We supply electronics and coding kits to schools and need an Arduino car robot kit for learners aged about ten and up.
They will build it, program it and take it apart again over several school years.

1. Volume is 5,000 kits a year.
2. A learner builds it with hand tools, without glue or soldering.
3. It follows a black line 30 mm wide on a pale floor, notices a wall 0.5 m ahead and steers toward light. It has lamps, a sound and a push button, which learners can move to other places on the car.
4. It is programmed over USB with the usual Arduino tools, and can also be driven from a phone.
5. It carries a cardboard body of 0.1 kg, reaches at least 0.5 m/s on a level floor and climbs a 5° ramp without overloading its motors.
6. It drives from the floor onto a printed mat 2 mm thick.
7. It turns round on the spot in a maze lane 350 mm wide.
8. Ready to drive, with all wiring, it fits a shelf space of 270 x 160 x 160 mm (length, width, height) and weighs no more than 750 g with its cells.
9. It runs on ordinary AA cells (IEC LR6), which are changed without tools. One set lasts an hour of driving. A switch within reach turns everything off.
10. It bears a hand that leans on it with 50 N, about midway between the driven wheels and the tail, without cracking.
11. Neither a learner's program nor a blocked wheel may damage the motors or the electronics.
12. It is used indoors, in dry classrooms.

# The design

**What the floor and the hand ask for**

I plan for 735 g ready to drive, plus the 0.1 kg body: 8.2 N. On a 5° ramp, with 3% rolling drag, the wheels must push 0.71 + 0.25 = 0.96 N. The hand is the hardest load: 50 N, against a car of 8.2 N. It sizes the cover, the decks, the tail and the wheel shafts.

**Two driven wheels and a ball**

Two wheels at different speeds steer the car and turn it on the spot. The third support must roll every way, so I use a bought caster with a 15 mm steel ball. Four driven wheels would need no caster, but two more gearmotors at 29 g and wheels at about 35 g, less the caster's 35 g, bring the car to about 830 g. That breaks the 750 g limit.

The axle lies 89 mm behind the nose and 140 mm ahead of the ball. The farthest corner then swings at a radius of 157 mm, a circle of 315 mm. The cells hang 75 mm behind the axle and keep the tail down. I estimate the centre of mass at 48 mm behind the axle, which puts 2.8 N on the ball and 5.4 N on the wheels.

**Wheel speed against torque**

A 68 mm wheel at 200 rpm gives π x 0.068 x 200/60 = 0.71 m/s unloaded. The common plastic right-angle gearmotor with a 1:48 ratio does this at 6 V. The 1:120 ratio has more torque but turns at 80 rpm, or 0.28 m/s, which is too slow.

- Ramp: 0.96 N x 34 mm / 2 = 0.016 N·m per wheel, against 0.02 N·m lasting.
- Level floor: 0.004 N·m per wheel, against 0.08 N·m stalled, costs about 5% of the speed and leaves 0.68 m/s.
- Mat edge: the ball needs 2.8 N x 5.1/5.5 = 2.6 N to climb 2 mm, or 0.044 N·m per wheel, which is within the stall torque.

The output shaft is acetal, 5.4 mm across with flats 3.7 mm apart, and runs directly in the gearbox. Under the hand each wheel carries 14 N, 17.4 mm beyond the start of the flats: 249 N·mm / 10.4 mm³ = 24 MPa, against about 60 MPa for acetal.

**Flat decks, with the cells left open below**

The structure is 3 mm acrylic cut by laser. A moulded chassis is possible at 5,000 a year, but it fixes every hole in steel, and this car is mostly hole patterns that will change as modules are added. Flat plates also show a learner how the car goes together.

The upper deck is 218 x 140 mm, with a 75 mm waist between the wheels. The lower deck lies 25 mm below it and carries the line sensors. A full-length lower deck would be simpler, but the cell holder hangs open side down under the upper deck. So the lower deck stops 0.2 mm ahead of the holder, and a separate tail plate starts 5.7 mm behind it. The learner turns the car over and takes the cells straight out.

The tail plate hangs on a 2.4 mm nut and a 20 mm standoff at each side, so its underside is 20.1 mm above the floor, to suit a 20 mm caster. The 25 mm standoffs used between the decks would leave 15.1 mm there and tilt the tail up.

The hand puts 27 N on the caster, and the car adds 2.8 N. Each tail post takes half. It sits in a curved slot beside a window, where strips of 3 and 3.4 mm remain. If these carry the post from one end only, and the cover's post above it takes nothing, the stress is 14.8 N x 14 mm / (6.4 x 3²/6 mm³) = 22 MPa. Acrylic breaks at about 70 MPa. A 2 mm sheet would see 49 MPa, too close for a material that cracks from notches. The tail plate carries the same force from each post to the caster's screw: 14.8 N x 35.8 mm / (23.3 x 3²/6 mm³) = 15 MPa.

The controller plate also takes an Arduino Uno. Its holes are 52.1 and 50.8 mm apart along that board; with 0.6 mm less, not all four screws would enter.

**A cover under the hand**

The controller lies just where the hand leans, and its bare pins point up. So a clear cover of 3 mm acrylic lies over it on four posts. The wire loops reach 140 mm above the floor, and 100 mm posts hold the cover's underside at 148.5 mm. Two posts stand on the upper deck behind the wheels. The other two stand over the tail posts, each joined to the standoff below by a 20 mm set screw. The posts are aluminium, as brass would add 47 g and break the 750 g limit.

The cover's middle is 64 mm wide. The hand presses 33 mm behind the front posts and 63 mm ahead of the rear ones: 50 N x 33 x 63/96 mm = 1083 N·mm, and 1083 N·mm / (64 x 3²/6 mm³) = 11 MPa. The sides stay open, so a finger reaches the slide switch from the left, and plugs can be changed with the cover on.

**Holding a gearbox between two plates**

Each gearbox is clamped between two acrylic brackets by two M3 x 30 screws. The brackets' shoulders stand between the decks, and tabs locate them in both. The lower deck's web between the brackets is 18.6 mm wide and the gearbox 18.8 mm, so the screws squeeze the gearbox and do not bend the brackets over the deck's edge.

The upper deck lies 11.5 mm above the axle, exactly on a flat of each upper nut, and so keeps it from turning. The nuts have nylon inserts. The screws have low button heads, which leave 1.3 mm to the rim's edge.

**Wheels**

At 10,000 a year the wheels justify moulds. The rim is injection moulded in ABS, and the hollow tyre compression moulded in natural rubber. The tyre stretches over the rim's lips. The rim presses onto the shaft over small crush ribs, so it needs no screw.

**Seeing lines, walls and light**

Two reflective sensors look down through the nose, 20 mm apart. On a 30 mm line both see black, and a drift of 5 mm brings one to the edge. Their lenses are 13.5 mm above the floor, near the end of their 15 mm range, so each board has a trimmer.

A bought ultrasonic ranger looks over the nose from a clear acrylic holder, bent hot. Light sensors sit at the ends of the front crossbar. The lamps, buzzer and button are screwed through long slots, so they can be moved. The eight module boards share one outline, with two screw ears and a notch for a neighbour's ear.

**Power that a program cannot misuse**

Four cells start at 6 V and sag below what the motors and the 5 V logic need. Six give 9 V, and still 6.6 V at 1.1 V each. A step-down converter holds the motor bridge at 6 V, the motors' rating. Each motor has a resettable fuse that opens from 0.7 A, below its 1 A stall current. With both stalled, fresh cells give about 1.7 A, under the 2 A main fuse. The slide switch works a MOSFET that cuts the cells from motors and logic.

A plugged-in USB cable would still feed the logic, so a second MOSFET sits in that supply and hangs on the same switch. Each gate has its own diode to the switch, which keeps the cells' 9 V away from the USB side. Switched on, the second gate gets 5 - 0.6 = 4.4 V, where a logic-level type needs 2.5 V. Switched off, it gets none, and the logic is dead.

**Wiring**

The modules' leads are twisted in threes and plug in at both ends. The motor leads rise through the left rear window to spring terminals, and the cells' plug takes the same window before them. No lead crosses a moving joint. Boards come soldered, and motors come with their leads on.

**Order of building**

1. Line sensors go on the lower deck, then the motors between their brackets, then the standoffs.
2. The upper deck gets its modules and the ranger holder, and is screwed down.
3. The cover's four posts go on, then the tail plate with its caster.
4. The controller plate and the cell holder share two standoffs, one above the deck and one below it.
5. Ranger, wheels, the remaining plugs and cells follow, and the cover is screwed on last. Wheels, ranger and plugs pull off again by hand.

**Check against the brief**

1. 5,000 a year: met by laser cutting, two moulds, soldered boards and bought parts.
2. Hand tools only: met, with hex keys, a 5.5 mm spanner and a small screwdriver.
3. Line, wall and light: to be tested. The line sensors must be trimmed for each floor and its light. Movable modules: met.
4. USB and phone: planned in the controller's circuit, which is not drawn here; to be tested.
5. Speed: met by calculation, 0.68 m/s. Ramp: met by calculation, 0.016 of 0.02 N·m, if rolling drag stays near 3%.
6. Mat: the torque is enough and the caster's cup clears the floor by 4 mm; grip to be tested.
7. Turning: met, 315 mm.
8. Size: about 245 x 140 x 155 mm with the wire loops and the cover. Size is met. Mass: 735 g by estimate, which isn't shown to be met: only 15 g are left, and sheet 0.25 mm over its thickness could use them up. So the first cars are to be weighed, and if they are over, the plates need more cut-outs before release.
9. Tool-free cells: met. Switch: within reach from the left. That it cuts the cells and the USB supply is planned only; its MOSFETs and diodes must still be drawn, then tested with USB plugged in. Programming then needs it on, with the wheels off the table. One hour: about 0.6 Ah of an estimated 1.5 Ah, to be tested.
10. Hand: met by calculation for the cover at 11 MPa, the shaft at 24 MPa, the upper deck at 22 MPa and the tail plate at 15 MPa. The rims, motor brackets and gearbox shells are to be tested, and so is a sideways push on the cover, whose posts are tall.
11. Protection: designed in, to be tested with a blocked wheel.
12. Dry rooms: met; nothing is sealed.

Cost is not worked out here.

Some weak spots remain. The motor screws may only be made snug, or the acrylic brackets crack. With young learners this stays open: the torque that the brackets bear must be found, and the kit needs a key that slips below it. The second motor's nuts have to be held from the side. The wheels' crush ribs may lose grip when they are refitted often, which is to be tested. So may the lock nuts' nylon inserts. A life of several school years is therefore not proven, and the test must settle how many spare rims and nuts a kit needs. There are no encoders, so straight running depends on the program. The controller plate stands on two posts in line, so it should be held while wires are pushed into the terminals.

design.py (build123d, millimetres) builds the pieces and their assembly, and ends with product, the parts list, where each made piece names the folder of its shop programs. Its other words: bodies: what moves as one, the first standing still; joins: how the copies of a body hold; joints: a tree, each at 0 in the pose drawn; couples: gears, screws, belts and cables; rolls: how it runs on the floor; cables: drawn only; order: each copy with the way it comes from, and how far; show: about six seconds of the product at work; along: threaded on before the wire is fixed; yearly: how many are made in a year; spec: the ratings, loads, sizes and flows of such a product; drives: what moves each axis; tools: tool points with their payload. Part 1 of 3:

FILE: design.py
"""Code&Drive: a two-wheel robot car of laser-cut acrylic, with a ball caster under its tail.

The axle lies on x = 0, the nose points to -x, and the car's left side is -y.
"""
import math

from build123d import *


# Fasteners: ISO 4762 M3 screws, ISO 4032 nuts, nylon spacers, brass standoffs
M3, M3_HOLE = 3, 3.2
HEAD_D, HEAD_H, HEAD_KEY = 5.5, 3, 2.5
SCREW_L = 12
SHORT_SCREW_L, TAIL_SCREW_L = 10, 20  # for line sensors, ranger holder, caster and cover, and the set screws between tail and cover posts
MOTOR_SCREW_L, BUTTON_HEAD_D, BUTTON_HEAD_H = 30, 5.7, 1.65  # ISO 7380, low enough to clear the rims
SUNK_SCREW_L, SUNK_HEAD_D = 10, 6.72  # ISO 10642, in the cell holder
NUT_AF, NUT_H = 5.5, 2.4
LOCK_NUT_H, LOCK_COLLAR_D = 4, (5.2, 4.4)  # ISO 10511 with a nylon insert, where motors and caster shake
SPACER_D, SPACER_H = 7, 3
STANDOFF_AF, STANDOFF_THREAD, STUD_L = 4.7, 10, 6
DECK_GAP, CARRIER_GAP, TAIL_STANDOFF_L = 25, 20, 20
COVER_GAP, COVER_POST_AF = 100, 5  # the wires under the cover rise 91 mm above the deck

# Tyre
TYRE_D, TYRE_W, TRACK = 68, 26, 106
TREAD_COUNT, TREAD_H, TYRE_CROWN = 24, 0.8, 0.5
CHEVRON_L, CHEVRON_IN, CHEVRON_OUT, CHEVRON_SKEW = 5, 0.6, 6.2, 3.3
SHOULDER_L, SHOULDER_IN = 6.2, 7.8
LIP_GAP = 0.25  # the seam between rim and sidewall
TYRE_WALL, BEAD_W, BEAD_STRETCH = 2, 2.7, 1.2  # the beads are moulded under size
WHEEL_TURN = {-1: -8, 1: 20}

# Rim; z = 0 is the tyre's middle and +z its outer side
RIM_W, LIP_D, LIP_T, RIM_BORE = 24.5, 57.5, 1.5, 50.6
BEAD_SEAT_D = 53.6
RIM_WALL, RIM_DRAFT, RIM_EDGE_R = 1.8, 1, 0.45
SPOKES, SPOKE_TIP_W, SPOKE_ROOT_W, SPOKE_BLEND, SPOKE_SINK = 5, 6.5, 10, 5, 3.5
WINDOW_D = 48
DISH_D, DISH_FLOOR_D, DISH_DEEP, DISH_BLEND = 21, 17, 4, 0.8
CAP_D, CAP_H = 10.5, 1.5
LUG_HOLES, LUG_HOLE_D, LUG_CIRCLE, LUG_ANGLE = 4, 1.8, 13.8, 24
HUB_D, SKIRT_D, SKIRT_T, SKIRT_H = 10, 18, 1.2, 5
HUB_CORE_D, HUB_GAP, RIB_T, RIB_H = 4.2, 1.2, 1.2, 4
HUB_PLAY, HUB_PRESS, CRUSH_R, CRUSH_L, HUB_LEAD_IN = 0.1, 0.1, 0.4, 5, 0.4  # the socket is loose, and its ribs take 60 N to press on

# TT gearmotor, 1:48; the shaft is its z axis, its inner side lies on z = 0, the motor at -x
BOX_W, BOX_T, BOX_NOSE, BOX_BACK, BOX_R, BOX_WALL = 22.5, 18.8, 11.3, -26.3, 5, 1.1
NECK_L, NECK_T, HOOK_X, LUG_X = 11, 17.2, -32, 14.3
MOUNT_X, MOUNT_PITCH = -20.5, 17.5
SHELL_SCREWS, SHELL_SCREW_D, SHELL_SCREW_L, SHELL_SCREW_SINK = [(-23.4, -4.9), (-23.4, 4.9)], 2, 14, 1.4
SHAFT_D, SHAFT_FLATS, SHAFT_OUT = 5.4, 3.7, 9
MODULE, BACKLASH, GEAR_PIN_D, PLAY = 0.5, 0.12, 2, 0.1
PINION_TEETH, CROWN_TEETH, SECOND_TEETH, THIRD_TEETH, OUTPUT_TEETH = 8, (24, 9), (36, 15), (30, 15), 30  # (wheel, pinion)
GEAR_PIN_X = -MODULE * (THIRD_TEETH[1] + OUTPUT_TEETH) / 2
CROWN_Z, SECOND_Z, THIRD_Z, OUTPUT_Z, GEAR_FACE = 5.2, 8.6, 12.3, 14.8, 1.9
CAN_D, CAN_FLATS, CAN_L, CAN_WALL, END_CAP_L = 20.1, 15.1, 20, 0.5, 5  # 130-size motor
ROTOR_D, ROTOR_SHAFT_D, BUSH_D, STRAP_W, STRAP_T = 13, 2, 6.1, 8, 0.6
CAN_END = BOX_BACK - CAN_L
TAG_X, TAG_Y, TAG_Z = CAN_END - 2, 4.5, 0.8
THIRD_RATIO = -OUTPUT_TEETH / THIRD_TEETH[1]
SECOND_RATIO = -THIRD_TEETH[0] / SECOND_TEETH[1]
CROWN_RATIO = -SECOND_TEETH[0] / CROWN_TEETH[1]
ROTOR_RATIO = -CROWN_TEETH[0] / PINION_TEETH
MOTOR_Y = 16  # each gearbox's inner side from the centre line

# Levels
SHEET, PCB = 3, 1.6
AXLE_Z = TYRE_D / 2
UPPER_Z = AXLE_Z + (MOUNT_PITCH + NUT_AF) / 2  # the deck locks each motor's upper nut, and a socket has room round the lower one
UPPER_TOP = UPPER_Z + SHEET
LOWER_TOP = UPPER_Z - DECK_GAP
LOWER_Z = LOWER_TOP - SHEET
TAIL_TOP = UPPER_Z - NUT_H - TAIL_STANDOFF_L
TAIL_Z = TAIL_TOP - SHEET
MODULE_Z = UPPER_TOP + SPACER_H
CARRIER_Z = UPPER_TOP + CARRIER_GAP
COVER_Z = UPPER_TOP + COVER_GAP
CONTROLLER_Z = CARRIER_Z + SHEET + SPACER_H

# Decks
DECK_W, WAIST_W, CORNER_R = 140, 75, 5
NOSE_X, NOSE_R, NOSE_SLOT_R, NOSE_SLOT_ANGLES = -89, 24, 19.5, (90, 154)
BAR_X, BAR_R, WELL_FRONT, WELL_BACK = -64.5, 10, -35, 36
LOWER_END_X, TAIL_PLATE_X, TAIL_TIP_R = 28.5, 127, 2
TAIL_X, TAIL_R, TAIL_SLOT_R, TAIL_SLOT_ANGLES, TAIL_POST_ANGLE = 153.5, 40, 35, (28, 68), 45
WINDOW_L, WINDOW_W, SERVO_HOLE_D, SERVO_PITCH = 24, 12.4, 2.2, 29.4  # the windows also take a 9 g servo
NOSE_WINDOW_X, NOSE_WINDOW_YS, MID_WINDOW_X, LEAD_WINDOW_X = -72, (-44.2, -10, 10, 44.2), 5, -39.5
LINE_X, LINE_OFFSET = -85, 1.5  # a line sensor's end hole, and how far it lies beside its window's middle
SIDE_HOLE_Y, FRONT_POST_X, MID_POST = 65, -50, (18, 20.5)
BAR_SLOT_X, BAR_SLOT_Y, BAR_SLOT_L = -61, 30.5, 8
SIDE_SLOT_X, SIDE_SLOT_L, LED_X = 79.5, 59, {-1: 80.5, 1: 73}
REAR_SLOT_X, REAR_SLOT_L, REAR_INNER_SLOT_L, BUZZER_Y, BUTTON_Y = 148, 66, 76, -29.5, 27
SECTOR_CORNER, SECTOR_R, SECTOR_FILLET = (124.5, 42), TAIL_SLOT_R - M3_HOLE / 2 - SHEET, 3  # a window in each tail corner; the cells' plug passes it
CARRIER_X, CARRIER_L, CARRIER_W, CARRIER_R, CARRIER_PITCH = 75, 70, 80, 4, 60
COVER_POST, COVER_EDGE, COVER_W = (42, 44), 7, 64  # a front post, the sheet round each post, and the width of the cover's middle
BRACKET_TAB_W, BRACKET_W, BRACKET_HEAD_W, BRACKET_HEAD_H, BRACKET_SLOT_L, BRACKET_R = 10, 14, 18, 4, 5, 1.5
TAB_PLAY, SHEET_PLAY = 0.15, 0.3  # between cut edges, and round cast sheet, which may be 0.25 over its thickness
WEB_PLAY = 0.2  # the lower deck is so much narrower than a gearbox between its brackets, which lie flat on the gearbox
TAIL_CENTRE = (TAIL_X - TAIL_R, DECK_W / 2 - TAIL_R)
TAIL_POST = (TAIL_CENTRE[0] + TAIL_SLOT_R * math.cos(math.radians(TAIL_POST_ANGLE)),
             TAIL_CENTRE[1] + TAIL_SLOT_R * math.sin(math.radians(TAIL_POST_ANGLE)))

# Ball caster
CASTER_X, CASTER_PITCH, CASTER_BALL_D, CASTER_CUP_D, CASTER_FLANGE_T = 140, 38, 15, 25, 1

# Holder for six AA cells (IEC LR6), hung open side down under the upper deck
HOLDER_L, HOLDER_W, HOLDER_H, HOLDER_WALL = 92.6, 57, 16, 1.3
CELLS, CELL_PITCH, CELL_D, CELL_L, CELL_PIP, CELL_BAY_D = 6, 15, 14.3, 50.3, 1.2, 14.7
HOLDER_FLOOR, CRADLE_H, CONTACT_T, EYELET_D, HOLDER_TAG_X = 1.4, 11.6, 0.4, 6.5, (34, 37)
EYELET_SPLITS = 8
CELL_Z = HOLDER_FLOOR + CELL_BAY_D / 2

# HC-SR04 ranger and its clear holder
RANGER_L, RANGER_H, RANGER_CAN_D, RANGER_CAN_L, RANGER_PITCH, RANGER_MESH_D = 45, 20, 16, 12, 26, 13
RANGER_X, RANGER_RISE, RANGER_PIN_Z, RANGER_PIN_OUT, MESH_WIRES, MESH_PITCH = -59, 19, 8.3, 4.8, 15, 0.8
STAND_X, STAND_FOOT_L, STAND_W, STAND_VALLEY_R = -65, 17.5, 49, 2
STAND_BEND_R = SHEET  # the sharpest hot bend in acrylic
STAND_HOLE = (9.5, 8.5)  # behind the front face, and to each side
STAND_SLIT_W, STAND_SLIT_DROP, STAND_ROOT_R = 1, 3, 3  # a fine T-shaped slit makes each ring a spring arm, as no closed eye fits every can
EYE_GRIP, EYE_ROOM = 0.2, 0.3  # an arm is cut so much too low, and leaves its can so much room at its stiff root

# Connectors on a 2.54 mm grid with 0.64 mm square pins
GRID, PIN, PIN_OUT, PIN_TAIL, PIN_GRIP, LEAD_D = 2.54, 0.64, 6, 2.8, 0.04, 0.5
PLUG_L, WIRE_D, POWER_WIRE_D, TWIST_PITCH, TWIST_SLACK, WIRE_STEP, FAN = 14, 1.4, 1.8, 28, 1.2, 5, 10
SOCKET_GAP, SOCKET_L, SOCKET_W, SOCKET_H, SOCKET_AXIS, LATCH_PLUG_OUT = 1.7, 13, 10.2, 6, 2.4, 6

# Sensor modules; the origin is the end hole, on the board's underside, and the board runs along +x
MODULE_START, MODULE_L, MODULE_W, EAR_R, NOTCH_R = 1.7, 27, 19, 3, 3.3
EAR, NOTCH = (15, -11), (15, 9)
BITE_D, BITE_PITCH, BITE_XS = 1, 1.6, (5.2, 25.2)  # where the board was broken from its panel
SOCKET_AT, LDR_AT, LAMP_AT, SOUNDER_AT, KEY_AT = (21.3, 0), (6, 0), (10, 0), (10.6, 0), (10.6, 0)
TRIMMER_AT, REFLEX_AT = (15.5, -2.7), (6.6, -LINE_OFFSET)
LDR_D, LDR_FLATS, LDR_T, LDR_KNEE, LDR_LEG, LDR_LEAN = 5.1, 4.3, 2, 1, 5, 30
LAMP_D, LAMP_H, SOUNDER_D, SOUNDER_H, TRIMMER_W, TRIMMER_H = 5, 8.6, 12, 9, 6.8, 4.8
KEY_W, KEY_H, KEY_STEM, KEY_CAP_D, KEY_CAP_Z, KEY_TRAVEL = 12, 3.5, 3.8, 11.5, (5.5, 11), 0.3
DIAL_TICKS, DIAL_ANGLE = 9, 240
LAMP_SPARES = [(6.5, -3.8), (6.5, 3.8), (10, -5.5), (10, 5.5), (13.5, -3.8), (13.5, 3.8), (16.5, -GRID), (16.5, 0), (16.5, GRID)]  # plated holes for other lamps
REFLEX_L, REFLEX_W, REFLEX_H = 10.2, 5.8, 7  # TCRT5000
CLIP_PITCH, CLIP_HOLE_D, CLIP_L, PEG_AT, PEG_HOLE_D = 3.8, 2.5, 3, (-2.45, -4.65), 1  # the TCRT5000's two clips and its index peg

# Controller, in the outline of an Arduino Uno; the origin is the middle of its four screws
BOARD_L, BOARD_W, BOARD_R, BOARD_TONGUE, BOARD_TONGUE_X, BOARD_SCREW_PITCH = 53.3, 66, 1.5, 2.5, (-24.1, 13.9), 20
UNO_HOLES = [(-24.1, 19.3), (24.1, 18), (-19, -32.8), (8.9, -32.8)]
DIGITAL_ORDER = (3, 10, 8, 4, 5, 13, 12, 6, 7, 11, 9, 2)  # the ports' numbers from left to right
DIGITAL_AT, DIGITAL_PORTS, ANALOG_AT, ANALOG_PORTS, ICSP_AT = (22, -4.4), len(DIGITAL_ORDER), (-20, 2.7), 6, (-19.7, -26.5)
DIP_AT, DIP_SIZE, DIP_WAYS = (-18.8, -16), (9.8, 11.6, 5.5), 4
TERMINAL_AT, TERMINAL_WAYS, TERMINAL_PITCH, TERMINAL_W, TERMINAL_H = (-3, -28.4), 6, 3.5, 12, 11.5
TERMINAL_MOUTH, TERMINAL_TILT = (-3.2, 9), 45  # y and z of the wire holes
SWITCH_AT, SWITCH_SIZE, SWITCH_TRAVEL = (20.5, -26), (8.6, 4.4, 3.5), 2
JACK_AT, JACK_W, JACK_H, JACK_FRONT, JACK_AXIS, JACK_DEEP = (20.5, 22.5), 9, 11, 13.7, 6.5, 9.5
BARREL_D, BARREL_PIN_D, DC_PLUG_D, DC_PLUG_L, DC_TAIL_Y, DC_TAIL_L = 5.5, 2.1, 10, 16, 11.5, 17  # 5.5 x 2.1 DC plug

SIDES = (-1, 1)
UP = (Align.CENTER, Align.CENTER, Align.MIN)
DOWN = (Align.CENTER, Align.CENTER, Align.MAX)


def row(count, pitch):
    """Evenly spaced places about 0."""
    return [(k - (count - 1) / 2) * pitch for k in range(count)]


def grid(columns, rows, pitch_x=GRID, pitch_y=GRID):
    return [(x, y) for y in row(rows, pitch_y) for x in row(columns, pitch_x)]


def pair(x, y):
    """A place on the left and its twin on the right."""
    return [(x, -y), (x, y)]


# The leads of each through-hole part, in the order of their numbers, and the drill that they take
LEADS = {
    "socket": (grid(1, 3), 1), "photoresistor": (grid(1, 2), 0.8), "lamp": (grid(1, 2), 0.8), "sounder": (grid(1, 2, pitch_y=7.6), 0.8),
    "key": (grid(2, 2, 12.5, 5), 1.2), "trimmer": ([(1.3, -GRID), (-1.3, 0), (1.3, GRID)], 0.8), "reflex": (grid(2, 2, GRID, 5.5), 1),
    "spares": (LAMP_SPARES, 0.7),
    "digital": (grid(3, DIGITAL_PORTS), 1), "analog": (grid(3, ANALOG_PORTS), 1), "icsp": (grid(3, 2), 1), "dip": (grid(2, DIP_WAYS, 3 * GRID), 0.8),
    "terminal": (grid(TERMINAL_WAYS, 1, TERMINAL_PITCH), 1.2), "switch": (grid(3, 1), 1), "jack": ([(0, 0), (0, 6), (-4.7, 3)], 2.8),
}
LINE_PARTS = {"socket": SOCKET_AT, "trimmer": TRIMMER_AT, "reflex": REFLEX_AT}
LIGHT_PARTS = {"socket": SOCKET_AT, "photoresistor": LDR_AT}
LED_PARTS = {"socket": SOCKET_AT, "lamp": LAMP_AT, "spares": (0, 0)}
BUZZER_PARTS = {"socket": SOCKET_AT, "sounder": SOUNDER_AT}
BUTTON_PARTS = {"socket": SOCKET_AT, "key": KEY_AT}
CONTROLLER_PARTS = {"digital": DIGITAL_AT, "analog": ANALOG_AT, "icsp": ICSP_AT, "dip": DIP_AT, "terminal": TERMINAL_AT, "switch": SWITCH_AT, "jack": JACK_AT}
MODULE_HOLES = [(0, 0), EAR]
REFLEX_HOLES = [(place, CLIP_HOLE_D) for place in grid(2, 1, CLIP_PITCH)] + [(PEG_AT, PEG_HOLE_D)]
BOARD_SCREWS = grid(2, 2, BOARD_SCREW_PITCH, BOARD_SCREW_PITCH)
CARRIER_POSTS = [(CARRIER_X + x, 0) for x in row(2, CARRIER_PITCH)]
STAND_SCREWS = pair(STAND_X + STAND_HOLE[0], STAND_HOLE[1])
BRACKET_YS = (MOTOR_Y - SHEET / 2, MOTOR_Y + BOX_T + SHEET / 2)
BRACKET_SLIDE = SHEET + SHEET_PLAY


# ---------------------------------------------------------------- acrylic pieces

def corners_at(sketch, x):
    return sketch.vertices().filter_by(lambda v: abs(v.X - x) < 0.01)


def bracket_slots(web):
    """For each motor, a slot for the inner bracket and a notch in the deck's edge for the outer one, with a web between them."""
    width = SHEET + SHEET_PLAY
    with BuildSketch(mode=Mode.PRIVATE) as slots:
        with Locations(*pair(MOUNT_X, MOTOR_Y + BOX_T / 2)), Locations(*pair(0, (web + width) / 2)):
            Rectangle(BRACKET_TAB_W + TAB_PLAY, width)
    return slots.sketch


def corner_slots(centre_x, centre_y, radius, angles):
    """A curved screw slot in the right-hand corner, and its twin on the left."""
    with BuildSketch(mode=Mode.PRIVATE) as slots:
        with BuildLine(mode=Mode.PRIVATE):
            path = CenterArc((centre_x, centre_y), radius, angles[0], angles[1] - angles[0])
        SlotArc(path, M3_HOLE)
        mirror(about=Plane.XZ)
    return slots.sketch


def sector_windows():
    with BuildSketch(mode=Mode.PRIVATE) as windows:
        with Locations(TAIL_CENTRE):
            Circle(SECTOR_R)
        with Locations(SECTOR_CORNER):
            Rectangle(SECTOR_R, SECTOR_R, align=Align.MIN, mode=Mode.INTERSECT)
        fillet(windows.vertices(), SECTOR_FILLET)
        mirror(about=Plane.XZ)
    return windows.sketch


def make_lower_deck():
    """Plate A: the nose with the line sensors, and the waist that carries the motors."""
    with BuildPart() as deck:
        with BuildSketch() as outline:
            with Locations(((NOSE_X + WELL_FRONT) / 2, 0)):
                Rectangle(WELL_FRONT - NOSE_X, DECK_W)
            with Locations(((WELL_FRONT + LOWER_END_X) / 2, 0)):
                Rectangle(LOWER_END_X - WELL_FRONT, WAIST_W)
            fillet(corners_at(outline, NOSE_X), NOSE_R)
            fillet(corners_at(outline, WELL_FRONT) + corners_at(outline, LOWER_END_X), CORNER_R)
            add(corner_slots(NOSE_X + NOSE_R, DECK_W / 2 - NOSE_R, NOSE_SLOT_R, NOSE_SLOT_ANGLES), mode=Mode.SUBTRACT)
            add(bracket_slots(BOX_T - WEB_PLAY), mode=Mode.SUBTRACT)
            # each inner bracket rises through a wider window, and then slides out into its slot
            with Locations(*pair(MOUNT_X, BRACKET_YS[0] - BRACKET_SLIDE)):
                Rectangle(BRACKET_W + SHEET_PLAY, SHEET + SHEET_PLAY, mode=Mode.SUBTRACT)
            with Locations(*[(NOSE_WINDOW_X, y) for y in NOSE_WINDOW_YS]):
                Rectangle(WINDOW_L, WINDOW_W, mode=Mode.SUBTRACT)
            with Locations(*[(LINE_X + x, window + LINE_OFFSET + y) for window in NOSE_WINDOW_YS for x, y in MODULE_HOLES],
                           *pair(FRONT_POST_X, SIDE_HOLE_Y), *pair(*MID_POST)):
                Circle(M3_HOLE / 2, mode=Mode.SUBTRACT)
        extrude(amount=SHEET)
    return deck.part


def make_upper_deck():
    """Plate C: crossbar, waist and the wide rear half with slots for the modules."""
    with BuildPart() as deck:
        with BuildSketch() as outline:
            with Locations(((BAR_X + TAIL_X) / 2, 0)):
                Rectangle(TAIL_X - BAR_X, DECK_W)
            with Locations(*pair((WELL_FRONT + WELL_BACK) / 2, DECK_W / 2)):
                Rectangle(WELL_BACK - WELL_FRONT, DECK_W - WAIST_W, mode=Mode.SUBTRACT)
            fillet(corners_at(outline, BAR_X), BAR_R)
            fillet(corners_at(outline, TAIL_X), TAIL_R)
            fillet(corners_at(outline, WELL_FRONT) + corners_at(outline, WELL_BACK), CORNER_R)
            add(corner_slots(*TAIL_CENTRE, TAIL_SLOT_R, TAIL_SLOT_ANGLES), mode=Mode.SUBTRACT)
            add(sector_windows(), mode=Mode.SUBTRACT)
            add(bracket_slots(BOX_T - TAB_PLAY), mode=Mode.SUBTRACT)
            with Locations((MID_WINDOW_X, 0), Location((LEAD_WINDOW_X, 0), 90)):
                Rectangle(WINDOW_L, WINDOW_W, mode=Mode.SUBTRACT)
            with Locations(*[(MID_WINDOW_X + x, 0) for x in row(2, SERVO_PITCH)]):
                Circle(SERVO_HOLE_D / 2, mode=Mode.SUBTRACT)
            inner_y = SIDE_HOLE_Y - EAR[0]
            with Locations(*pair(SIDE_SLOT_X, SIDE_HOLE_Y), *[(SIDE_SLOT_X + side * EAR[1], side * inner_y) for side in SIDES]):
                SlotCenterToCenter(SIDE_SLOT_L, M3_HOLE, mode=Mode.SUBTRACT)
            for places, length in ((pair(BAR_SLOT_X, BAR_SLOT_Y), BAR_SLOT_L), ([(REAR_SLOT_X, 0)], REAR_SLOT_L), ([(REAR_SLOT_X - EAR[0], 0)], REAR_INNER_SLOT_L)):
                with Locations(*places):
                    SlotCenterToCenter(length, M3_HOLE, rotation=90, mode=Mode.SUBTRACT)
            with Locations(*pair(FRONT_POST_X, SIDE_HOLE_Y), *[(FRONT_POST_X + side * EAR[1], side * inner_y) for side in SIDES],
                           *pair(*MID_POST), *CARRIER_POSTS, *STAND_SCREWS, *pair(*COVER_POST)):
                Circle(M3_HOLE / 2, mode=Mode.SUBTRACT)
        extrude(amount=SHEET)
    return deck.part


def make_tail_plate():
    """Plate D: the upper deck's tail repeated below, for the caster."""
    with BuildPart() as plate:
        with BuildSketch() as outline:
            with Locations((TAIL_X - DECK_W / 2, 0)):
                RectangleRounded(DECK_W, DECK_W, TAIL_R)
            split(bisect_by=Plane.YZ.offset(TAIL_PLATE_X))
            fillet(corners_at(outline, TAIL_PLATE_X), TAIL_TIP_R)
            with Locations(*pair(*TAIL_POST), *pair(CASTER_X, CASTER_PITCH / 2)):
                Circle(M3_HOLE / 2, mode=Mode.SUBTRACT)
        extrude(amount=SHEET)
    return plate.part


def make_carrier():
    """Plate E, under the controller; it also has the hole pattern of an Arduino Uno."""
    with BuildPart() as plate:
        with BuildSketch():
            RectangleRounded(CARRIER_L, CARRIER_W, CARRIER_R)
            with Locations(*grid(2, 1, CARRIER_PITCH), *BOARD_SCREWS, *UNO_HOLES):
                Circle(M3_HOLE / 2, mode=Mode.SUBTRACT)
        extrude(amount=SHEET)
    return plate.part


def make_cover():
    """Plate F, which keeps a leaning hand off the controller; fingers reach in beside its narrow middle."""
    front, back, side = COVER_POST[0] - COVER_EDGE, TAIL_POST[0] + COVER_EDGE, TAIL_POST[1] + COVER_EDGE
    with BuildPart() as plate:
        with BuildSketch() as outline:
            with Locations(((front + back) / 2, 0)):
                Rectangle(back - front, 2 * side)
            with Locations(*pair((front + back) / 2, side)):
                Rectangle(back - front - 4 * COVER_EDGE, 2 * side - COVER_W, mode=Mode.SUBTRACT)
            fillet(outline.vertices(), CORNER_R)
            with Locations(*pair(*COVER_POST), *pair(*TAIL_POST)):
                Circle(M3_HOLE / 2, mode=Mode.SUBTRACT)
        extrude(amount=SHEET)
    return plate.part


def make_motor_bracket():
    """Piece B; y = 0 is the axle's level. Its shoulders stand between the decks, its head lies under the lower one and its tip flush in the upper one."""
    under, tip = LOWER_Z - SHEET_PLAY - AXLE_Z, UPPER_TOP - AXLE_Z
    with BuildPart() as bracket:
        with BuildSketch() as outline:
            with Locations((0, (under + tip) / 2)):
                Rectangle(BRACKET_TAB_W, tip - under)
            fillet(outline.vertices().group_by(Axis.Y)[-1], BRACKET_R / 2)
            with Locations((0, LOWER_TOP + DECK_GAP / 2 - AXLE_Z)):
                Rectangle(BRACKET_W, DECK_GAP)
            with Locations((0, under - BRACKET_HEAD_H / 2)):
                Rectangle(BRACKET_HEAD_W, BRACKET_HEAD_H)
            fillet(outline.vertices().group_by(Axis.Y)[0], BRACKET_R)
            with Locations((0, MOUNT_PITCH / 2)):
                Circle(M3_HOLE / 2, mode=Mode.SUBTRACT)
            with Locations((0, (BRACKET_SLOT_L - MOUNT_PITCH) / 2)):
                SlotCenterToCenter(BRACKET_SLOT_L, M3_HOLE, rotation=90, mode=Mode.SUBTRACT)
        extrude(amount=SHEET)
    return bracket.part


def ranger_holder_face(foot):
    """The upright's outline about the middle between the cans, down to foot below them."""
    lobe, can = (STAND_W - RANGER_PITCH) / 2, RANGER_CAN_D / 2
    with BuildSketch(mode=Mode.PRIVATE) as face:
        with Locations((0, -foot / 2)):
            Rectangle(STAND_W, foot)
        with Locations(*grid(2, 1, RANGER_PITCH)):
            Circle(lobe)
        valley = math.sqrt((lobe + STAND_VALLEY_R) ** 2 - (RANGER_PITCH / 2) ** 2)
        reach = STAND_VALLEY_R / (lobe + STAND_VALLEY_R)
        touch = (RANGER_PITCH / 2 * reach, valley * (1 - reach))
        Polygon((-RANGER_PITCH / 2, 0), (RANGER_PITCH / 2, 0), touch, (-touch[0], touch[1]), align=None)
        with Locations((0, valley)):
            Circle(STAND_VALLEY_R, mode=Mode.SUBTRACT)
        # each can lies on a flat bed, so that its arm is long and follows it sideways
        with Locations((0, -EYE_GRIP / 2)), Locations(*grid(2, 1, RANGER_PITCH + EYE_ROOM)):
            SlotOverall(RANGER_CAN_D + EYE_ROOM, RANGER_CAN_D - EYE_GRIP, mode=Mode.SUBTRACT)
            Rectangle(RANGER_CAN_D + EYE_ROOM, can - EYE_GRIP / 2, align=(Align.CENTER, Align.MAX), mode=Mode.SUBTRACT)
        fillet(face.vertices().filter_by(lambda v: abs(v.Y + can) < 0.01 and abs(abs(v.X) - RANGER_PITCH / 2) > 1), STAND_ROOT_R)
        with Locations((0, -STAND_SLIT_DROP)):
            Rectangle(RANGER_PITCH, STAND_SLIT_W, mode=Mode.SUBTRACT)
            Rectangle(STAND_SLIT_W, lobe, align=(Align.CENTER, Align.MIN), mode=Mode.SUBTRACT)
    return face.sketch


def make_ranger_holder():
    """A clear angle; its front face lies on x = 0 and its foot on z = 0."""
    knee = STAND_BEND_R + SHEET
    with BuildPart() as holder:
        with BuildSketch(Plane.XZ):
            with Locations((knee, knee)):
                Circle(knee)
                Circle(STAND_BEND_R, mode=Mode.SUBTRACT)
            Rectangle(knee, knee, align=Align.MIN, mode=Mode.INTERSECT)
            with Locations((knee, 0)):
                Rectangle(STAND_FOOT_L - knee, SHEET, align=Align.MIN)
        extrude(amount=STAND_W / 2, both=True)
        with BuildSketch(Plane.YZ):
            with Locations((0, RANGER_RISE)):
                add(ranger_holder_face(RANGER_RISE - knee))
        extrude(amount=SHEET)
        with Locations(*pair(*STAND_HOLE)):
            Cylinder(M3_HOLE / 2, SHEET, align=UP, mode=Mode.SUBTRACT)
    return holder.part


# ---------------------------------------------------------------- wheel

def shaft_section(play=0):
    """The TT gearmotor's shaft: 5.4 across, with two flats 3.7 apart."""
    with BuildSketch(mode=Mode.PRIVATE) as section:
        Circle((SHAFT_D + play) / 2)
        Rectangle(SHAFT_FLATS + play, 2 * SHAFT_D, mode=Mode.INTERSECT)
    return section.sketch


def spoke_back():
    """(r, z) along the back of the dish and the spokes, from the hub out to the barrel."""
    face = RIM_W / 2 - RIM_WALL
    return [(HUB_D / 2, face - DISH_DEEP), (DISH_FLOOR_D / 2 + 1.1, face - DISH_DEEP), (DISH_D / 2 + 1.1, face),
            (DISH_D / 2 + 2, face), (RIM_BORE / 2 - 0.4, face - SPOKE_SINK)]


def make_rim():
    half, lip, seat, bore = RIM_W / 2, LIP_D / 2, BEAD_SEAT_D / 2, RIM_BORE / 2
    floor, waist = half - DISH_DEEP, spoke_back()[-1][0]
    hub_end = MOTOR_Y + BOX_T + HUB_GAP - TRACK / 2
    socket = SHAFT_OUT - HUB_GAP
    lean = math.tan(math.radians(RIM_DRAFT))
    with BuildPart() as rim:
        with BuildSketch(Plane.XZ) as section:
            Polygon((0, hub_end), (HUB_D / 2 - lean * (floor - hub_end), hub_end), *spoke_back(), (bore, -half), (lip, -half), (lip, LIP_T - half),
                    (seat, LIP_T - half), (seat, half - LIP_T), (lip, half - LIP_T), (lip, half), (bore, half),
                    (waist, half - SPOKE_SINK), (DISH_D / 2 + 2, half), (DISH_D / 2, half), (DISH_FLOOR_D / 2, floor), (CAP_D / 2 + 0.2, floor),
                    (CAP_D / 2, floor + CAP_H), (0, floor + CAP_H), align=None)
            fillet(corners_at(section, DISH_FLOOR_D / 2), DISH_BLEND)
            fillet(corners_at(section, DISH_D / 2) + corners_at(section, HUB_D / 2) + corners_at(section, spoke_back()[2][0]), 2 * RIM_EDGE_R)
            fillet(section.vertices().filter_by(lambda v: v.X > DISH_D and v.Y > half - 0.01)
                   + corners_at(section, seat) + corners_at(section, CAP_D / 2) + corners_at(section, CAP_D / 2 + 0.2), RIM_EDGE_R)
        revolve(axis=Axis.Z)
        with BuildSketch(Plane.XY.offset(floor - 1)) as windows:
            Circle(WINDOW_D / 2)
            with PolarLocations(0, SPOKES):
                Polygon((0, -SPOKE_ROOT_W * 0.65), (WINDOW_D / 2, -SPOKE_TIP_W / 2), (WINDOW_D / 2, SPOKE_TIP_W / 2), (0, SPOKE_ROOT_W * 0.65), align=None, mode=Mode.SUBTRACT)
            fillet(windows.vertices().filter_by(lambda v: math.hypot(v.X, v.Y) < DISH_D), SPOKE_BLEND)
            Circle(DISH_D / 2 + 2.3, mode=Mode.SUBTRACT)
        extrude(amount=DISH_DEEP + 1, mode=Mode.SUBTRACT)
        with Locations((0, 0, floor)):
            with PolarLocations(LUG_CIRCLE / 2, LUG_HOLES, start_angle=LUG_ANGLE):
                Cylinder(LUG_HOLE_D / 2, RIM_WALL / 2, align=DOWN, mode=Mode.SUBTRACT)
        with BuildSketch(Plane.XZ):  # the skirt behind the dish
            outside, inside, root = SKIRT_D / 2, SKIRT_D / 2 - SKIRT_T, floor - RIM_WALL
            Polygon((inside, root), (inside + lean * SKIRT_H, root - SKIRT_H), (outside - lean * SKIRT_H, root - SKIRT_H), (outside, root), align=None)
        revolve(axis=Axis.Z)
        # a rib behind each spoke
        with BuildSketch(Plane.XZ, mode=Mode.PRIVATE) as rib:
            Polygon((HUB_D / 2 - 1, floor - RIB_H), (DISH_D / 2, floor - RIB_H / 2 - 0.5), (bore, half - RIM_WALL - SPOKE_SINK - 1), (bore, half - SPOKE_SINK - 1),
                    (DISH_D / 2 + 0.8, half - 1), (DISH_FLOOR_D / 2 + 0.8, floor - 1.2), (HUB_D / 2 - 1, floor - 1.2), align=None)
        with BuildSketch(Plane.YZ, mode=Mode.PRIVATE) as draft:
            Polygon((-RIB_T / 2, half), (lean * half - RIB_T / 2, 0), (RIB_T / 2 - lean * half, 0), (RIB_T / 2, half), align=None)
        rib = extrude(rib.sketch, amount=RIB_T, both=True, mode=Mode.PRIVATE) & extrude(draft.sketch, amount=lip, both=True, mode=Mode.PRIVATE)
        with PolarLocations(0, SPOKES):
            add(rib)
        # the socket for the shaft, with a lead-in, a shoulder to stop on and a cored hole behind it
        with BuildSketch(Plane.XY.offset(hub_end)):
            add(shaft_section(HUB_PLAY))
        extrude(amount=socket, mode=Mode.SUBTRACT)
        chamfer(rim.faces().sort_by(Axis.Z)[0].inner_wires().edges(), HUB_LEAD_IN)
        with BuildSketch(Plane.XY.offset(hub_end + socket)):
            SlotOverall(HUB_CORE_D, SHAFT_FLATS, rotation=90)
        extrude(amount=floor - 0.5 - hub_end - socket, taper=RIM_DRAFT / 2, mode=Mode.SUBTRACT)
        # crush ribs with tapered noses, one on each flat and one on each round side
        sunk = 2 * CRUSH_R - HUB_PRESS
        with Locations((0, 0, hub_end + socket - CRUSH_L)), Locations(*grid(2, 1, SHAFT_FLATS + sunk), *grid(1, 2, pitch_y=SHAFT_D + sunk)):
            Cylinder(CRUSH_R, CRUSH_L, align=UP)
            Cone(CRUSH_R / 2, CRUSH_R, 2 * HUB_LEAD_IN, align=DOWN)
    return rim.part


def tyre_hollow():
    """(r, z) round the inside of the tyre's half at +z, from the bead to the middle."""
    inside, bead = TYRE_D / 2 - TREAD_H - TYRE_WALL, RIM_W / 2 - LIP_T - BEAD_W
    return [((BEAD_SEAT_D - BEAD_STRETCH) / 2, bead), (inside - 1.2, bead), (inside - TYRE_CROWN, bead - 1), (inside, 0)]


def tyre_section(rise):
    """The casing's section, or with rise the skin on which the tops of the blocks lie."""
    crown, half, bead = TYRE_D / 2 - TREAD_H + rise, TYRE_W / 2, RIM_W / 2 - LIP_T
    shoulder, lip = crown - TYRE_CROWN, LIP_D / 2 + LIP_GAP
    with BuildSketch(mode=Mode.PRIVATE) as section:
        with BuildLine():
            ThreePointArc((shoulder, 1.5 - half), (crown, 0), (shoulder, half - 1.5))
            for side in SIDES:
                RadiusArc((shoulder, side * (half - 1.5)), (shoulder - 1.5, side * half), -side * 1.6)
                Polyline(*[(r, side * z) for r, z in [(shoulder - 1.5, half), (lip, RIM_W / 2), (lip, bead), (tyre_hollow()[0][0], bead), *tyre_hollow()]])
        make_face()
    return section.sketch


def make_tyre():
    with BuildPart() as blocks:
        with BuildSketch(Plane.YZ.offset(TYRE_D / 2 - TYRE_WALL - TREAD_H / 2)):
            for side in SIDES:
                corners = [(0, CHEVRON_IN), (CHEVRON_L, CHEVRON_IN), (CHEVRON_L - CHEVRON_SKEW, CHEVRON_OUT), (-CHEVRON_SKEW, CHEVRON_OUT)]
                Polygon(*[(y - 1, side * z) for y, z in corners][::side], align=None)
            with Locations(*pair(0, (SHOULDER_IN + TYRE_W / 2) / 2)):
                Rectangle(SHOULDER_L, TYRE_W / 2 - SHOULDER_IN)
        extrude(amount=2 * TYRE_WALL)
        revolve(Plane.XZ * tyre_section(TREAD_H), axis=Axis.Z, mode=Mode.INTERSECT)
    with BuildPart() as tyre:
        revolve(Plane.XZ * tyre_section(0), axis=Axis.Z)
        with PolarLocations(0, TREAD_COUNT):
            add(blocks.part)
    return tyre.part


# ---------------------------------------------------------------- circuit boards

def lead_holes(parts):
    """The plated holes of a board's through-hole parts."""
    with BuildSketch(mode=Mode.PRIVATE) as holes:
        for name, at in parts.items():
            with Locations(at), Locations(*LEADS[name][0]):
                Circle(LEADS[name][1] / 2)
    return holes.sketch


def module_outline():
    """The jigsaw shape that all modules share: one's ear lies in its neighbour's notch."""
    with BuildSketch(mode=Mode.PRIVATE) as outline:
        with Locations((MODULE_START + MODULE_L / 2, 0)):
            Rectangle(MODULE_L, MODULE_W)
        with Locations((EAR_R, 0)):
            SlotCenterToCenter(2 * EAR_R, 2 * EAR_R)
        with Locations((EAR[0], EAR[1] + EAR_R)):
            SlotCenterToCenter(2 * EAR_R, 2 * EAR_R, rotation=90)
        fillet(outline.vertices().filter_by(lambda v: (abs(v.X - MODULE_START) < 0.01 and abs(v.Y) < EAR_R + 0.01)
                                            or (abs(v.Y + MODULE_W / 2) < 0.01 and abs(v.X - EAR[0]) < EAR_R + 0.01)), 1)
        with Locations((NOTCH[0], NOTCH[1] + NOTCH_R)):
            SlotCenterToCenter(2 * NOTCH_R, 2 * NOTCH_R, rotation=90, mode=Mode.SUBTRACT)
        with Locations(*[place for x in BITE_XS for dx in row(3, BITE_PITCH) for place in pair(x + dx, MODULE_W / 2)]):
            Circle(BITE_D / 2, mode=Mode.SUBTRACT)
    return outline.sketch


def controller_outline():
    front, back = BOARD_TONGUE_X
    with BuildSketch(mode=Mode.PRIVATE) as outline:
        RectangleRounded(BOARD_L, BOARD_W, BOARD_R)
        with Locations((0, -BOARD_W / 2)):
            Polygon((front, 0), (front + BOARD_TONGUE, -BOARD_TONGUE), (back - BOARD_TONGUE, -BOARD_TONGUE), (back, 0), align=None)
    return outline.sketch


def bare_board(outline, screws, parts):
    with BuildPart() as board:
        with BuildSketch():
            add(outline)
            with Locations(*screws):
                Circle(M3_HOLE / 2, mode=Mode.SUBTRACT)
            add(lead_holes(parts), mode=Mode.SUBTRACT)
        extrude(amount=PCB)
    return board.part


def make_controller():
    return bare_board(controller_outline(), BOARD_SCREWS + UNO_HOLES, CONTROLLER_PARTS)


def make_line_board():
    with BuildPart() as board:
        add(bare_board(module_outline(), MODULE_HOLES, LINE_PARTS))
        for place, d in REFLEX_HOLES:
            with Locations(REFLEX_AT), Locations(place):
                Hole(d / 2)
    return board.part


def make_light_board():
    return bare_board(module_outline(), MODULE_HOLES, LIGHT_PARTS)


def make_led_board():
    return bare_board(module_outline(), MODULE_HOLES, LED_PARTS)


def make_buzzer_board():
    return bare_board(module_outline(), MODULE_HOLES, BUZZER_PARTS)


def make_button_board():
    return bare_board(module_outline(), MODULE_HOLES, BUTTON_PARTS)


# ---------------------------------------------------------------- bought parts on the boards; z = 0 is the board's face

def wire_leads(name, top=0):
    with BuildPart(mode=Mode.PRIVATE) as leads:
        with Locations(*[(x, y, top) for x, y in LEADS[name][0]]):
            Cylinder(LEAD_D / 2, top + PIN_TAIL, align=DOWN)
    return leads.part


def make_header_bar(name):
    with BuildPart() as bar:
        with BuildSketch():
            with Locations(*[(0, y) for y in sorted({y for x, y in LEADS[name][0]})]):
                RectangleRounded(3 * GRID, GRID, 0.5)
            Rectangle(3 * GRID - 1, 2 * max(y for x, y in LEADS[name][0]))
            with Locations(*LEADS[name][0]):
                Rectangle(PIN - PIN_GRIP, PIN - PIN_GRIP, mode=Mode.SUBTRACT)
        extrude(amount=GRID)
    return bar.part


def make_header_pins(name):
    with BuildPart() as pins:
        with BuildSketch(Plane.XY.offset(-PIN_TAIL)):
            with Locations(*LEADS[name][0]):
                Rectangle(PIN, PIN)
        extrude(amount=PIN_TAIL + GRID + PIN_OUT)
    return pins.part


def make_jumper_plug(ways):
    """A crimp housing for square pins, with its ways along x; its mouth lies on z = 0."""
    with BuildPart() as plug:
        Box(ways * GRID - 0.04, GRID - 0.04, PLUG_L, align=UP)
        with Locations(*grid(ways, 1)):
            Box(PIN - PIN_GRIP, PIN - PIN_GRIP, PIN_OUT + 0.5, align=UP, mode=Mode.SUBTRACT)
        with Locations(*[(x, -GRID / 2, PLUG_L / 3) for x in row(ways, GRID)]):
            Box(1.3, 0.9, PLUG_L / 3, mode=Mode.SUBTRACT)  # windows of the contacts' catches
    return plug.part


def make_socket_pin():
    with BuildPart() as pin:
        with BuildSketch(Plane.XZ):
            with Locations((-PIN / 2, -PIN_TAIL)):
                Rectangle(PIN, PIN_TAIL + SOCKET_AXIS + PIN / 2, align=Align.MIN)
            with Locations((0, SOCKET_AXIS)):
                Rectangle(SOCKET_GAP + 2 + PIN_OUT, PIN, align=(Align.MIN, Align.CENTER))
        extrude(amount=PIN / 2, both=True)
    return pin.part


def make_socket():
    """A three-way angled header with a shroud; the plug's latch catches in its window."""
    mouth = SOCKET_GAP + SOCKET_L
    with BuildPart() as socket:
        with Locations((SOCKET_GAP + SOCKET_L / 2, 0)):
            Box(SOCKET_L, SOCKET_W, SOCKET_H, align=UP)
        chamfer(socket.edges().filter_by(Axis.X).group_by(Axis.Z)[-1], 0.4)
        with Locations((mouth, 0, SOCKET_AXIS - GRID / 2)):
            Box(SOCKET_L - 2, 3 * GRID + 0.1, GRID + 0.05, align=(Align.MAX, Align.CENTER, Align.MIN), mode=Mode.SUBTRACT)
            Box(9, 2.6, SOCKET_H - SOCKET_AXIS + GRID / 2 - 1, align=(Align.MAX, Align.CENTER, Align.MIN), mode=Mode.SUBTRACT)
        with Locations((mouth - 3.5, 0, SOCKET_H)):
            Box(3, 5.4, 3, mode=Mode.SUBTRACT)
            Box(5.5, 2.6, 3, align=(Align.MAX, Align.CENTER, Align.CENTER), mode=Mode.SUBTRACT)
        with Locations(*LEADS["socket"][0]):
            add(make_socket_pin(), mode=Mode.SUBTRACT)
    return socket.part


def make_latch_plug():
    """Drawn about the same origin as its socket."""
    nose, mouth, top = SOCKET_GAP + 2, SOCKET_GAP + SOCKET_L, SOCKET_AXIS + GRID / 2
    with BuildPart() as plug:
        with Locations((nose, 0, SOCKET_AXIS)):
            Box(mouth + LATCH_PLUG_OUT - nose, 3 * GRID, GRID, align=(Align.MIN, Align.CENTER, Align.CENTER))
            with Locations(*grid(1, 3)):
                Box(PIN_OUT + 0.5, PIN, PIN, align=(Align.MIN, Align.CENTER, Align.CENTER), mode=Mode.SUBTRACT)
        with BuildSketch(Plane.XZ):
            Polygon((mouth - 8.5, top), (mouth - 7, top), (mouth - 7, top + 0.6), (mouth + 4, top + 0.6), (mouth + 4, top + 2.2), (mouth + 1, top + 2.2), (mouth + 0.5, top + 1.3),
                    (mouth - 2.05, top + 1.3), (mouth - 2.05, top + 1.8), (mouth - 4.5, top + 1.3), (mouth - 8.5, top + 1.3), align=None)
        extrude(amount=1.2, both=True)
        with Locations(*[(mouth + 2.5, y, top) for y in row(2, 5.4)]):
            Box(4, 1.4, 2, align=UP)  # guards beside the latch
    return plug.part


def make_photoresistor():
    """It stands on long legs, which lean toward the socket."""
    seat = Plane(Location((0, 0, LDR_KNEE), (0, LDR_LEAN, 0))).offset(LDR_LEG)
    with BuildPart() as cell:
        with BuildSketch(seat):
            Circle(LDR_D / 2)
            Rectangle(LDR_FLATS, LDR_D, mode=Mode.INTERSECT)
        extrude(amount=LDR_T)
        fillet(cell.faces().sort_by(Axis(seat.origin, seat.z_dir))[-1].edges(), 0.4)
        with BuildLine():
            FilletPolyline((0, 0, -PIN_TAIL), (0, 0, LDR_KNEE), seat.origin, radius=2 * LEAD_D)
        with BuildSketch(Plane.XY.offset(-PIN_TAIL)):
            with Locations(*LEADS["photoresistor"][0]):
                Circle(LEAD_D / 2)
        sweep()
    return cell.part


def make_lamp():
    with BuildPart() as lamp:
        Cylinder(LAMP_D / 2, LAMP_H - LAMP_D / 2, align=UP)
        with Locations((0, 0, LAMP_H - LAMP_D / 2)):
            Sphere(LAMP_D / 2, arc_size1=0, align=UP)
        Cylinder(LAMP_D / 2 + 0.4, 1, align=UP)
        add(wire_leads("lamp"))
    return lamp.part


def make_sounder():
    with BuildPart() as sounder:
        Cylinder(SOUNDER_D / 2, SOUNDER_H, align=UP)
        fillet(sounder.edges().group_by(Axis.Z)[-1], 0.4)
        with Locations((0, 0, SOUNDER_H)):
            Hole(1.1, 2)
        add(wire_leads("sounder"))
    return sounder.part


def make_key():
    with BuildPart() as key:
        Box(KEY_W, KEY_W, KEY_H, align=UP)
        with Locations((0, 0, KEY_H)):
            Hole(3.5, 1.3)
            with GridLocations(9, 9, 2, 2):
                Cylinder(0.8, 0.3, align=UP)
        with Locations(*[(x, y, 1.3) for x, y in LEADS["key"][0]]):
            Box(0.6, 0.9, PIN_TAIL + 1.3, align=DOWN)
    return key.part


def make_key_cap():
    """The plunger with its round cap."""
    with BuildPart() as cap:
        with Locations((0, 0, KEY_CAP_Z[0])):
            Cylinder(KEY_CAP_D / 2, KEY_CAP_Z[1] - KEY_CAP_Z[0], align=UP)
            fillet(cap.edges().group_by(Axis.Z)[-1], 0.8)
            Cylinder(KEY_CAP_D / 2 + 0.7, 1.2, align=UP)
            Box(KEY_STEM, KEY_STEM, 2, align=DOWN)
        with Locations((0, 0, KEY_H - 1.3 + KEY_TRAVEL)):
            Cylinder(3.45, 1.8, align=UP)
    return cap.part


def make_trimmer():
    with BuildPart() as trimmer:
        Box(TRIMMER_W, TRIMMER_W, TRIMMER_H, align=UP)
        fillet(trimmer.edges().filter_by(Axis.Z), 0.3)
        with Locations((0, 0, TRIMMER_H)):
            Hole(1.6, 1.5)
            with PolarLocations(2.5, DIAL_TICKS, start_angle=-DIAL_ANGLE / 2, angular_range=DIAL_ANGLE, endpoint=True):
                Box(0.9, 0.25, 0.15, align=DOWN, mode=Mode.SUBTRACT)
        add(wire_leads("trimmer"))
    return trimmer.part


def make_trimmer_rotor():
    with BuildPart() as rotor:
        with Locations((0, 0, TRIMMER_H)):
            Cylinder(1.6, 1.5, align=DOWN)
            with PolarLocations(0, 2, angular_range=180):
                Box(2.6, 0.6, 0.9, align=DOWN, mode=Mode.SUBTRACT)
    return rotor.part


def make_reflex_sensor():
    """An infrared diode and a phototransistor side by side. It hangs under the board, and the tips of its clips stand out on top."""
    with BuildPart() as sensor:
        Box(REFLEX_W, REFLEX_L, REFLEX_H - 1.5, align=UP)
        with Locations(*[(0, y, REFLEX_H - 1.5) for y in row(2, 4.4)]):
            Sphere(1.5, arc_size1=0, align=UP)
        with Locations((0, 0, REFLEX_H - 1.5)):
            Box(REFLEX_W, 0.8, 1.5, align=UP)
        with BuildSketch(Plane.XZ):  # the clips, without their barbs
            Polygon((CLIP_PITCH / 2, 0), (CLIP_PITCH / 2, -CLIP_L), (CLIP_PITCH / 2 + 0.4, -CLIP_L), (REFLEX_W / 2, -PCB), (REFLEX_W / 2, 0), align=None)
            mirror(about=Plane.YZ)
        extrude(amount=0.7, both=True)
        with Locations((PEG_AT[0], -PEG_AT[1])):
            Cylinder(PEG_HOLE_D / 2 - PLAY, PEG_HOLE_D, align=DOWN)
        add(wire_leads("reflex"))
    return sensor.part


def make_dip_switch():
    with BuildPart() as switch:
        Box(*DIP_SIZE, align=UP)
        with Locations(*[(0, y, DIP_SIZE[2]) for y in row(DIP_WAYS, GRID)]):
            Box(4, 1.5, 1, align=DOWN, mode=Mode.SUBTRACT)
        add(wire_leads("dip"))
    return switch.part


def make_dip_sliders():
    with BuildPart() as sliders:
        with Locations(*[(1.1, y, DIP_SIZE[2] - 1) for y in row(DIP_WAYS, GRID)]):
            Box(1.8, 1.5, 2.3, align=UP)
    return sliders.part


def make_terminal():
    """Six spring clamps: the wires enter the sloping face, and a tab on top frees each."""
    half, (mouth_y, mouth_z) = TERMINAL_W / 2, TERMINAL_MOUTH
    with BuildPart() as terminal:
        with BuildSketch(Plane.YZ):
            Polygon((-half, 0), (half, 0), (half, TERMINAL_H - 1), (mouth_y + TERMINAL_H - 1 - mouth_z, TERMINAL_H - 1), (-half, mouth_z - half - mouth_y), align=None)
        extrude(amount=(TERMINAL_WAYS * TERMINAL_PITCH + 1.5) / 2, both=True)
        for x in row(TERMINAL_WAYS, TERMINAL_PITCH):
            with Locations(Location((x, mouth_y, mouth_z), (TERMINAL_TILT, 0, 0))):
                Cylinder(1.4, 2, mode=Mode.SUBTRACT)
            with Locations(Location((x, mouth_y, TERMINAL_H - 0.6), (-90, 0, 0))):
                Cylinder(1.2, 4, align=UP, mode=Mode.SUBTRACT)  # the scoop that leads a blade to the tab
            with Locations((x, 2.6, TERMINAL_H - 1)):
                Box(3, 5, 1.2, mode=Mode.SUBTRACT)
                Box(2.4, 4.2, 2)
                with Locations((0, 0, 1)):
                    Box(2.4, 0.8, 1, mode=Mode.SUBTRACT)
        for x in row(TERMINAL_WAYS - 1, TERMINAL_PITCH):  # a seam and a notch in the foot between the ways
            with Locations(Location((x, mouth_y, mouth_z), (TERMINAL_TILT, 0, 0))):
                Box(0.15, TERMINAL_W, 0.3, mode=Mode.SUBTRACT)
            with Locations((x, -half, 0)):
                Box(1, 2, 1, mode=Mode.SUBTRACT)
        add(wire_leads("terminal"))
    return terminal.part


def make_power_switch():
    with BuildPart() as switch:
        Box(*SWITCH_SIZE, align=UP)
        with Locations((0, 0, SWITCH_SIZE[2])):
            Box(2 + SWITCH_TRAVEL, 2.1, 2, align=DOWN, mode=Mode.SUBTRACT)
        add(wire_leads("switch"))
    return switch.part


def make_power_lever():
    with BuildPart() as lever:
        with Locations((SWITCH_TRAVEL / 2, 0, SWITCH_SIZE[2] - 2)):
            Box(2, 2, 6, align=UP)
    return lever.part

def make_jack_contacts():
    with BuildPart() as contacts:
        with Locations(Location((0, JACK_FRONT - JACK_DEEP, JACK_AXIS), (-90, 0, 0))):
            Cylinder(BARREL_PIN_D / 2, JACK_DEEP - 1, align=UP)
        with Locations(*LEADS["jack"][0][:2]):
            Box(2.4, 0.4, PIN_TAIL, align=DOWN)
        with Locations((0, -0.95, 0)):
            Box(2.4, 0.3, JACK_AXIS + 1.2, align=UP)  # the centre pin's strap
        with Locations(LEADS["jack"][0][2]):
            Box(0.4, 2.4, 2 * PIN_TAIL)
    return contacts.part


def make_jack():
    """Barrel socket 5.5 x 2.1; its mouth faces +y."""
    with BuildPart() as jack:
        with BuildSketch(Plane.XZ.offset(0.8)):
            Rectangle(JACK_W, JACK_AXIS, align=(Align.CENTER, Align.MIN))
            with Locations((0, JACK_AXIS)):
                Circle(JACK_H - JACK_AXIS - 0.4)
        extrude(amount=-JACK_FRONT)
        with Locations((0, JACK_FRONT, 0)):
            Box(JACK_W, 3.5, JACK_H, align=(Align.CENTER, Align.MAX, Align.MIN))
        with Locations(Location((0, JACK_FRONT, JACK_AXIS), (90, 0, 0))):
            Cylinder(3.2, JACK_DEEP, align=UP, mode=Mode.SUBTRACT)
    return jack.part


def make_dc_plug():
    """Moulded angle plug; the origin is the jack's mouth, and the lead leaves downward."""
    with BuildPart() as plug:
        with Locations(Rotation(-90, 0, 0)):
            Cylinder(DC_PLUG_D / 2, DC_PLUG_L, align=UP)
            fillet(plug.edges().filter_by(GeomType.CIRCLE), 1.5)
            Cylinder(BARREL_D / 2, JACK_DEEP, align=DOWN)
            Cylinder((BARREL_PIN_D - PIN_GRIP / 2) / 2, JACK_DEEP, align=DOWN, mode=Mode.SUBTRACT)
        with Locations((0, DC_TAIL_Y, 0)):
            Cone(2.6, 4, DC_TAIL_L, align=DOWN)
    return plug.part


# ---------------------------------------------------------------- ranger; it looks along -x from its board's face

def make_ranger_pins():
    with BuildPart() as pins:
        for y in row(4, GRID):
            with BuildSketch(Plane.XZ.offset(y)):
                with Locations((-1.2, RANGER_PIN_Z)):
                    Rectangle(RANGER_PIN_OUT + 1.2, PIN, align=(Align.MIN, Align.CENTER))
                with Locations((RANGER_PIN_OUT, RANGER_PIN_Z - PIN / 2)):
                    Rectangle(PIN, PIN_OUT + 2, align=(Align.CENTER, Align.MIN))
            extrude(amount=PIN / 2, both=True)
    return pins.part


def make_ranger_board():
    with BuildPart() as board:
        with BuildSketch(Plane.YZ):
            Rectangle(RANGER_L, RANGER_H)
            with GridLocations(RANGER_L - 4, RANGER_H - 3.5, 2, 2):
                Circle(0.9, mode=Mode.SUBTRACT)
        extrude(amount=PCB)
        add(make_ranger_pins(), mode=Mode.SUBTRACT)
    return board.part


def make_ranger_chips():
    """The header's bar and three chips on the back."""
    with BuildPart() as chips:
        with Locations((PCB, 0, RANGER_PIN_Z)):
            Box(GRID, 4 * GRID, GRID, align=(Align.MIN, Align.CENTER, Align.CENTER))
        with Locations(*[(PCB, y, -1) for y in row(3, 15)]):
            Box(1.5, 4, 8.7, align=(Align.MIN, Align.CENTER, Align.CENTER))
        add(make_ranger_pins(), mode=Mode.SUBTRACT)
    return chips.part


def make_ranger_cans():
    with BuildPart() as cans:
        with BuildSketch(Plane.YZ):
            with Locations(*grid(2, 1, RANGER_PITCH)):
                Circle(RANGER_CAN_D / 2)
        extrude(amount=-RANGER_CAN_L)
        fillet(cans.edges().filter_by(GeomType.CIRCLE).group_by(Axis.X)[0], 0.7)
        with BuildSketch(Plane.YZ.offset(-RANGER_CAN_L)):
            with Locations(*grid(2, 1, RANGER_PITCH)):
                Circle(RANGER_MESH_D / 2)
        extrude(amount=1, mode=Mode.SUBTRACT)
        with BuildSketch(Plane.YZ):
            with Locations((0, -7.2)):
                SlotOverall(10.5, 4)  # crystal
        extrude(amount=-2.8)
    return cans.part


def make_ranger_mesh():
    with BuildPart() as mesh:
        with BuildSketch(Plane.YZ.offset(1 - RANGER_CAN_L)):
            with Locations(*grid(2, 1, RANGER_PITCH)):
                Circle(RANGER_MESH_D / 2)
        extrude(amount=-0.6)
        with BuildSketch(Plane.YZ.offset(0.4 - RANGER_CAN_L)):
            with Locations(*[Location(can, 45) for can in grid(2, 1, RANGER_PITCH)]), GridLocations(MESH_PITCH, 0, MESH_WIRES, 1):
                Rectangle(MESH_PITCH / 2, RANGER_MESH_D + 1)
        extrude(amount=0.2, mode=Mode.SUBTRACT)
    return mesh.part


# ---------------------------------------------------------------- bought gearmotor

def gear_section(teeth, turned=False):
    """Stub involute teeth, one of them on +x; turned puts a gap there."""
    pitch = MODULE * teeth / 2
    base, root, tip = pitch * math.cos(math.radians(20)), pitch - 1.15 * MODULE, pitch + 0.85 * MODULE

    def half_angle(r):
        roll = math.acos(min(base / r, 1))
        return math.pi / 2 / teeth - BACKLASH / 4 / pitch + math.tan(math.radians(20)) - math.radians(20) - math.tan(roll) + roll

    flank = [(r, half_angle(r)) for r in (root, pitch, tip)]
    tooth = [(r, -a) for r, a in flank] + flank[::-1]
    with BuildSketch(mode=Mode.PRIVATE) as section:
        Polygon(*[(r * math.cos(t), r * math.sin(t)) for k in range(teeth) for r, a in tooth for t in [a + (2 * k + turned) * math.pi / teeth]], align=None)
    return section.sketch


def stepped_gear(teeth, bottom, top, bore, turned=False):
    with BuildPart() as gear:
        extrude(Plane.XY.offset(bottom) * gear_section(teeth[0], turned), amount=GEAR_FACE)
        extrude(Plane.XY.offset(bottom + GEAR_FACE) * gear_section(teeth[1]), amount=top - bottom - GEAR_FACE)
        Cylinder((bore + PLAY) / 2, BOX_T, align=UP, mode=Mode.SUBTRACT)
    return gear.part


def make_second_gear():
    """Runs loose round the output shaft."""
    return stepped_gear(SECOND_TEETH, SECOND_Z, OUTPUT_Z - PLAY, SHAFT_D, turned=True)


def make_third_gear():
    return stepped_gear(THIRD_TEETH, THIRD_Z, BOX_T - BOX_WALL - PLAY, GEAR_PIN_D)


def make_crown_gear():
    pitch, level = MODULE * CROWN_TEETH[0] / 2, BOX_T / 2 - MODULE * PINION_TEETH / 2
    root, tip = level - 1.15 * MODULE, level + 0.7 * MODULE
    with BuildPart() as tooth:
        with BuildSketch(Plane.YZ.offset(pitch - 0.3)):
            Polygon((-0.5, root), (0.5, root), (0.14, tip), (-0.14, tip), align=None)
        extrude(amount=1.1)
    with BuildPart() as gear:
        with Locations((0, 0, CROWN_Z)):
            Cylinder(pitch + 0.9, root - CROWN_Z, align=UP)
        with PolarLocations(0, CROWN_TEETH[0], start_angle=180 / CROWN_TEETH[0]):
            add(tooth.part)
        extrude(Plane.XY.offset(root) * gear_section(CROWN_TEETH[1]), amount=THIRD_Z - PLAY - root)
        Cylinder((GEAR_PIN_D + PLAY) / 2, BOX_T, align=UP, mode=Mode.SUBTRACT)
    return gear.part
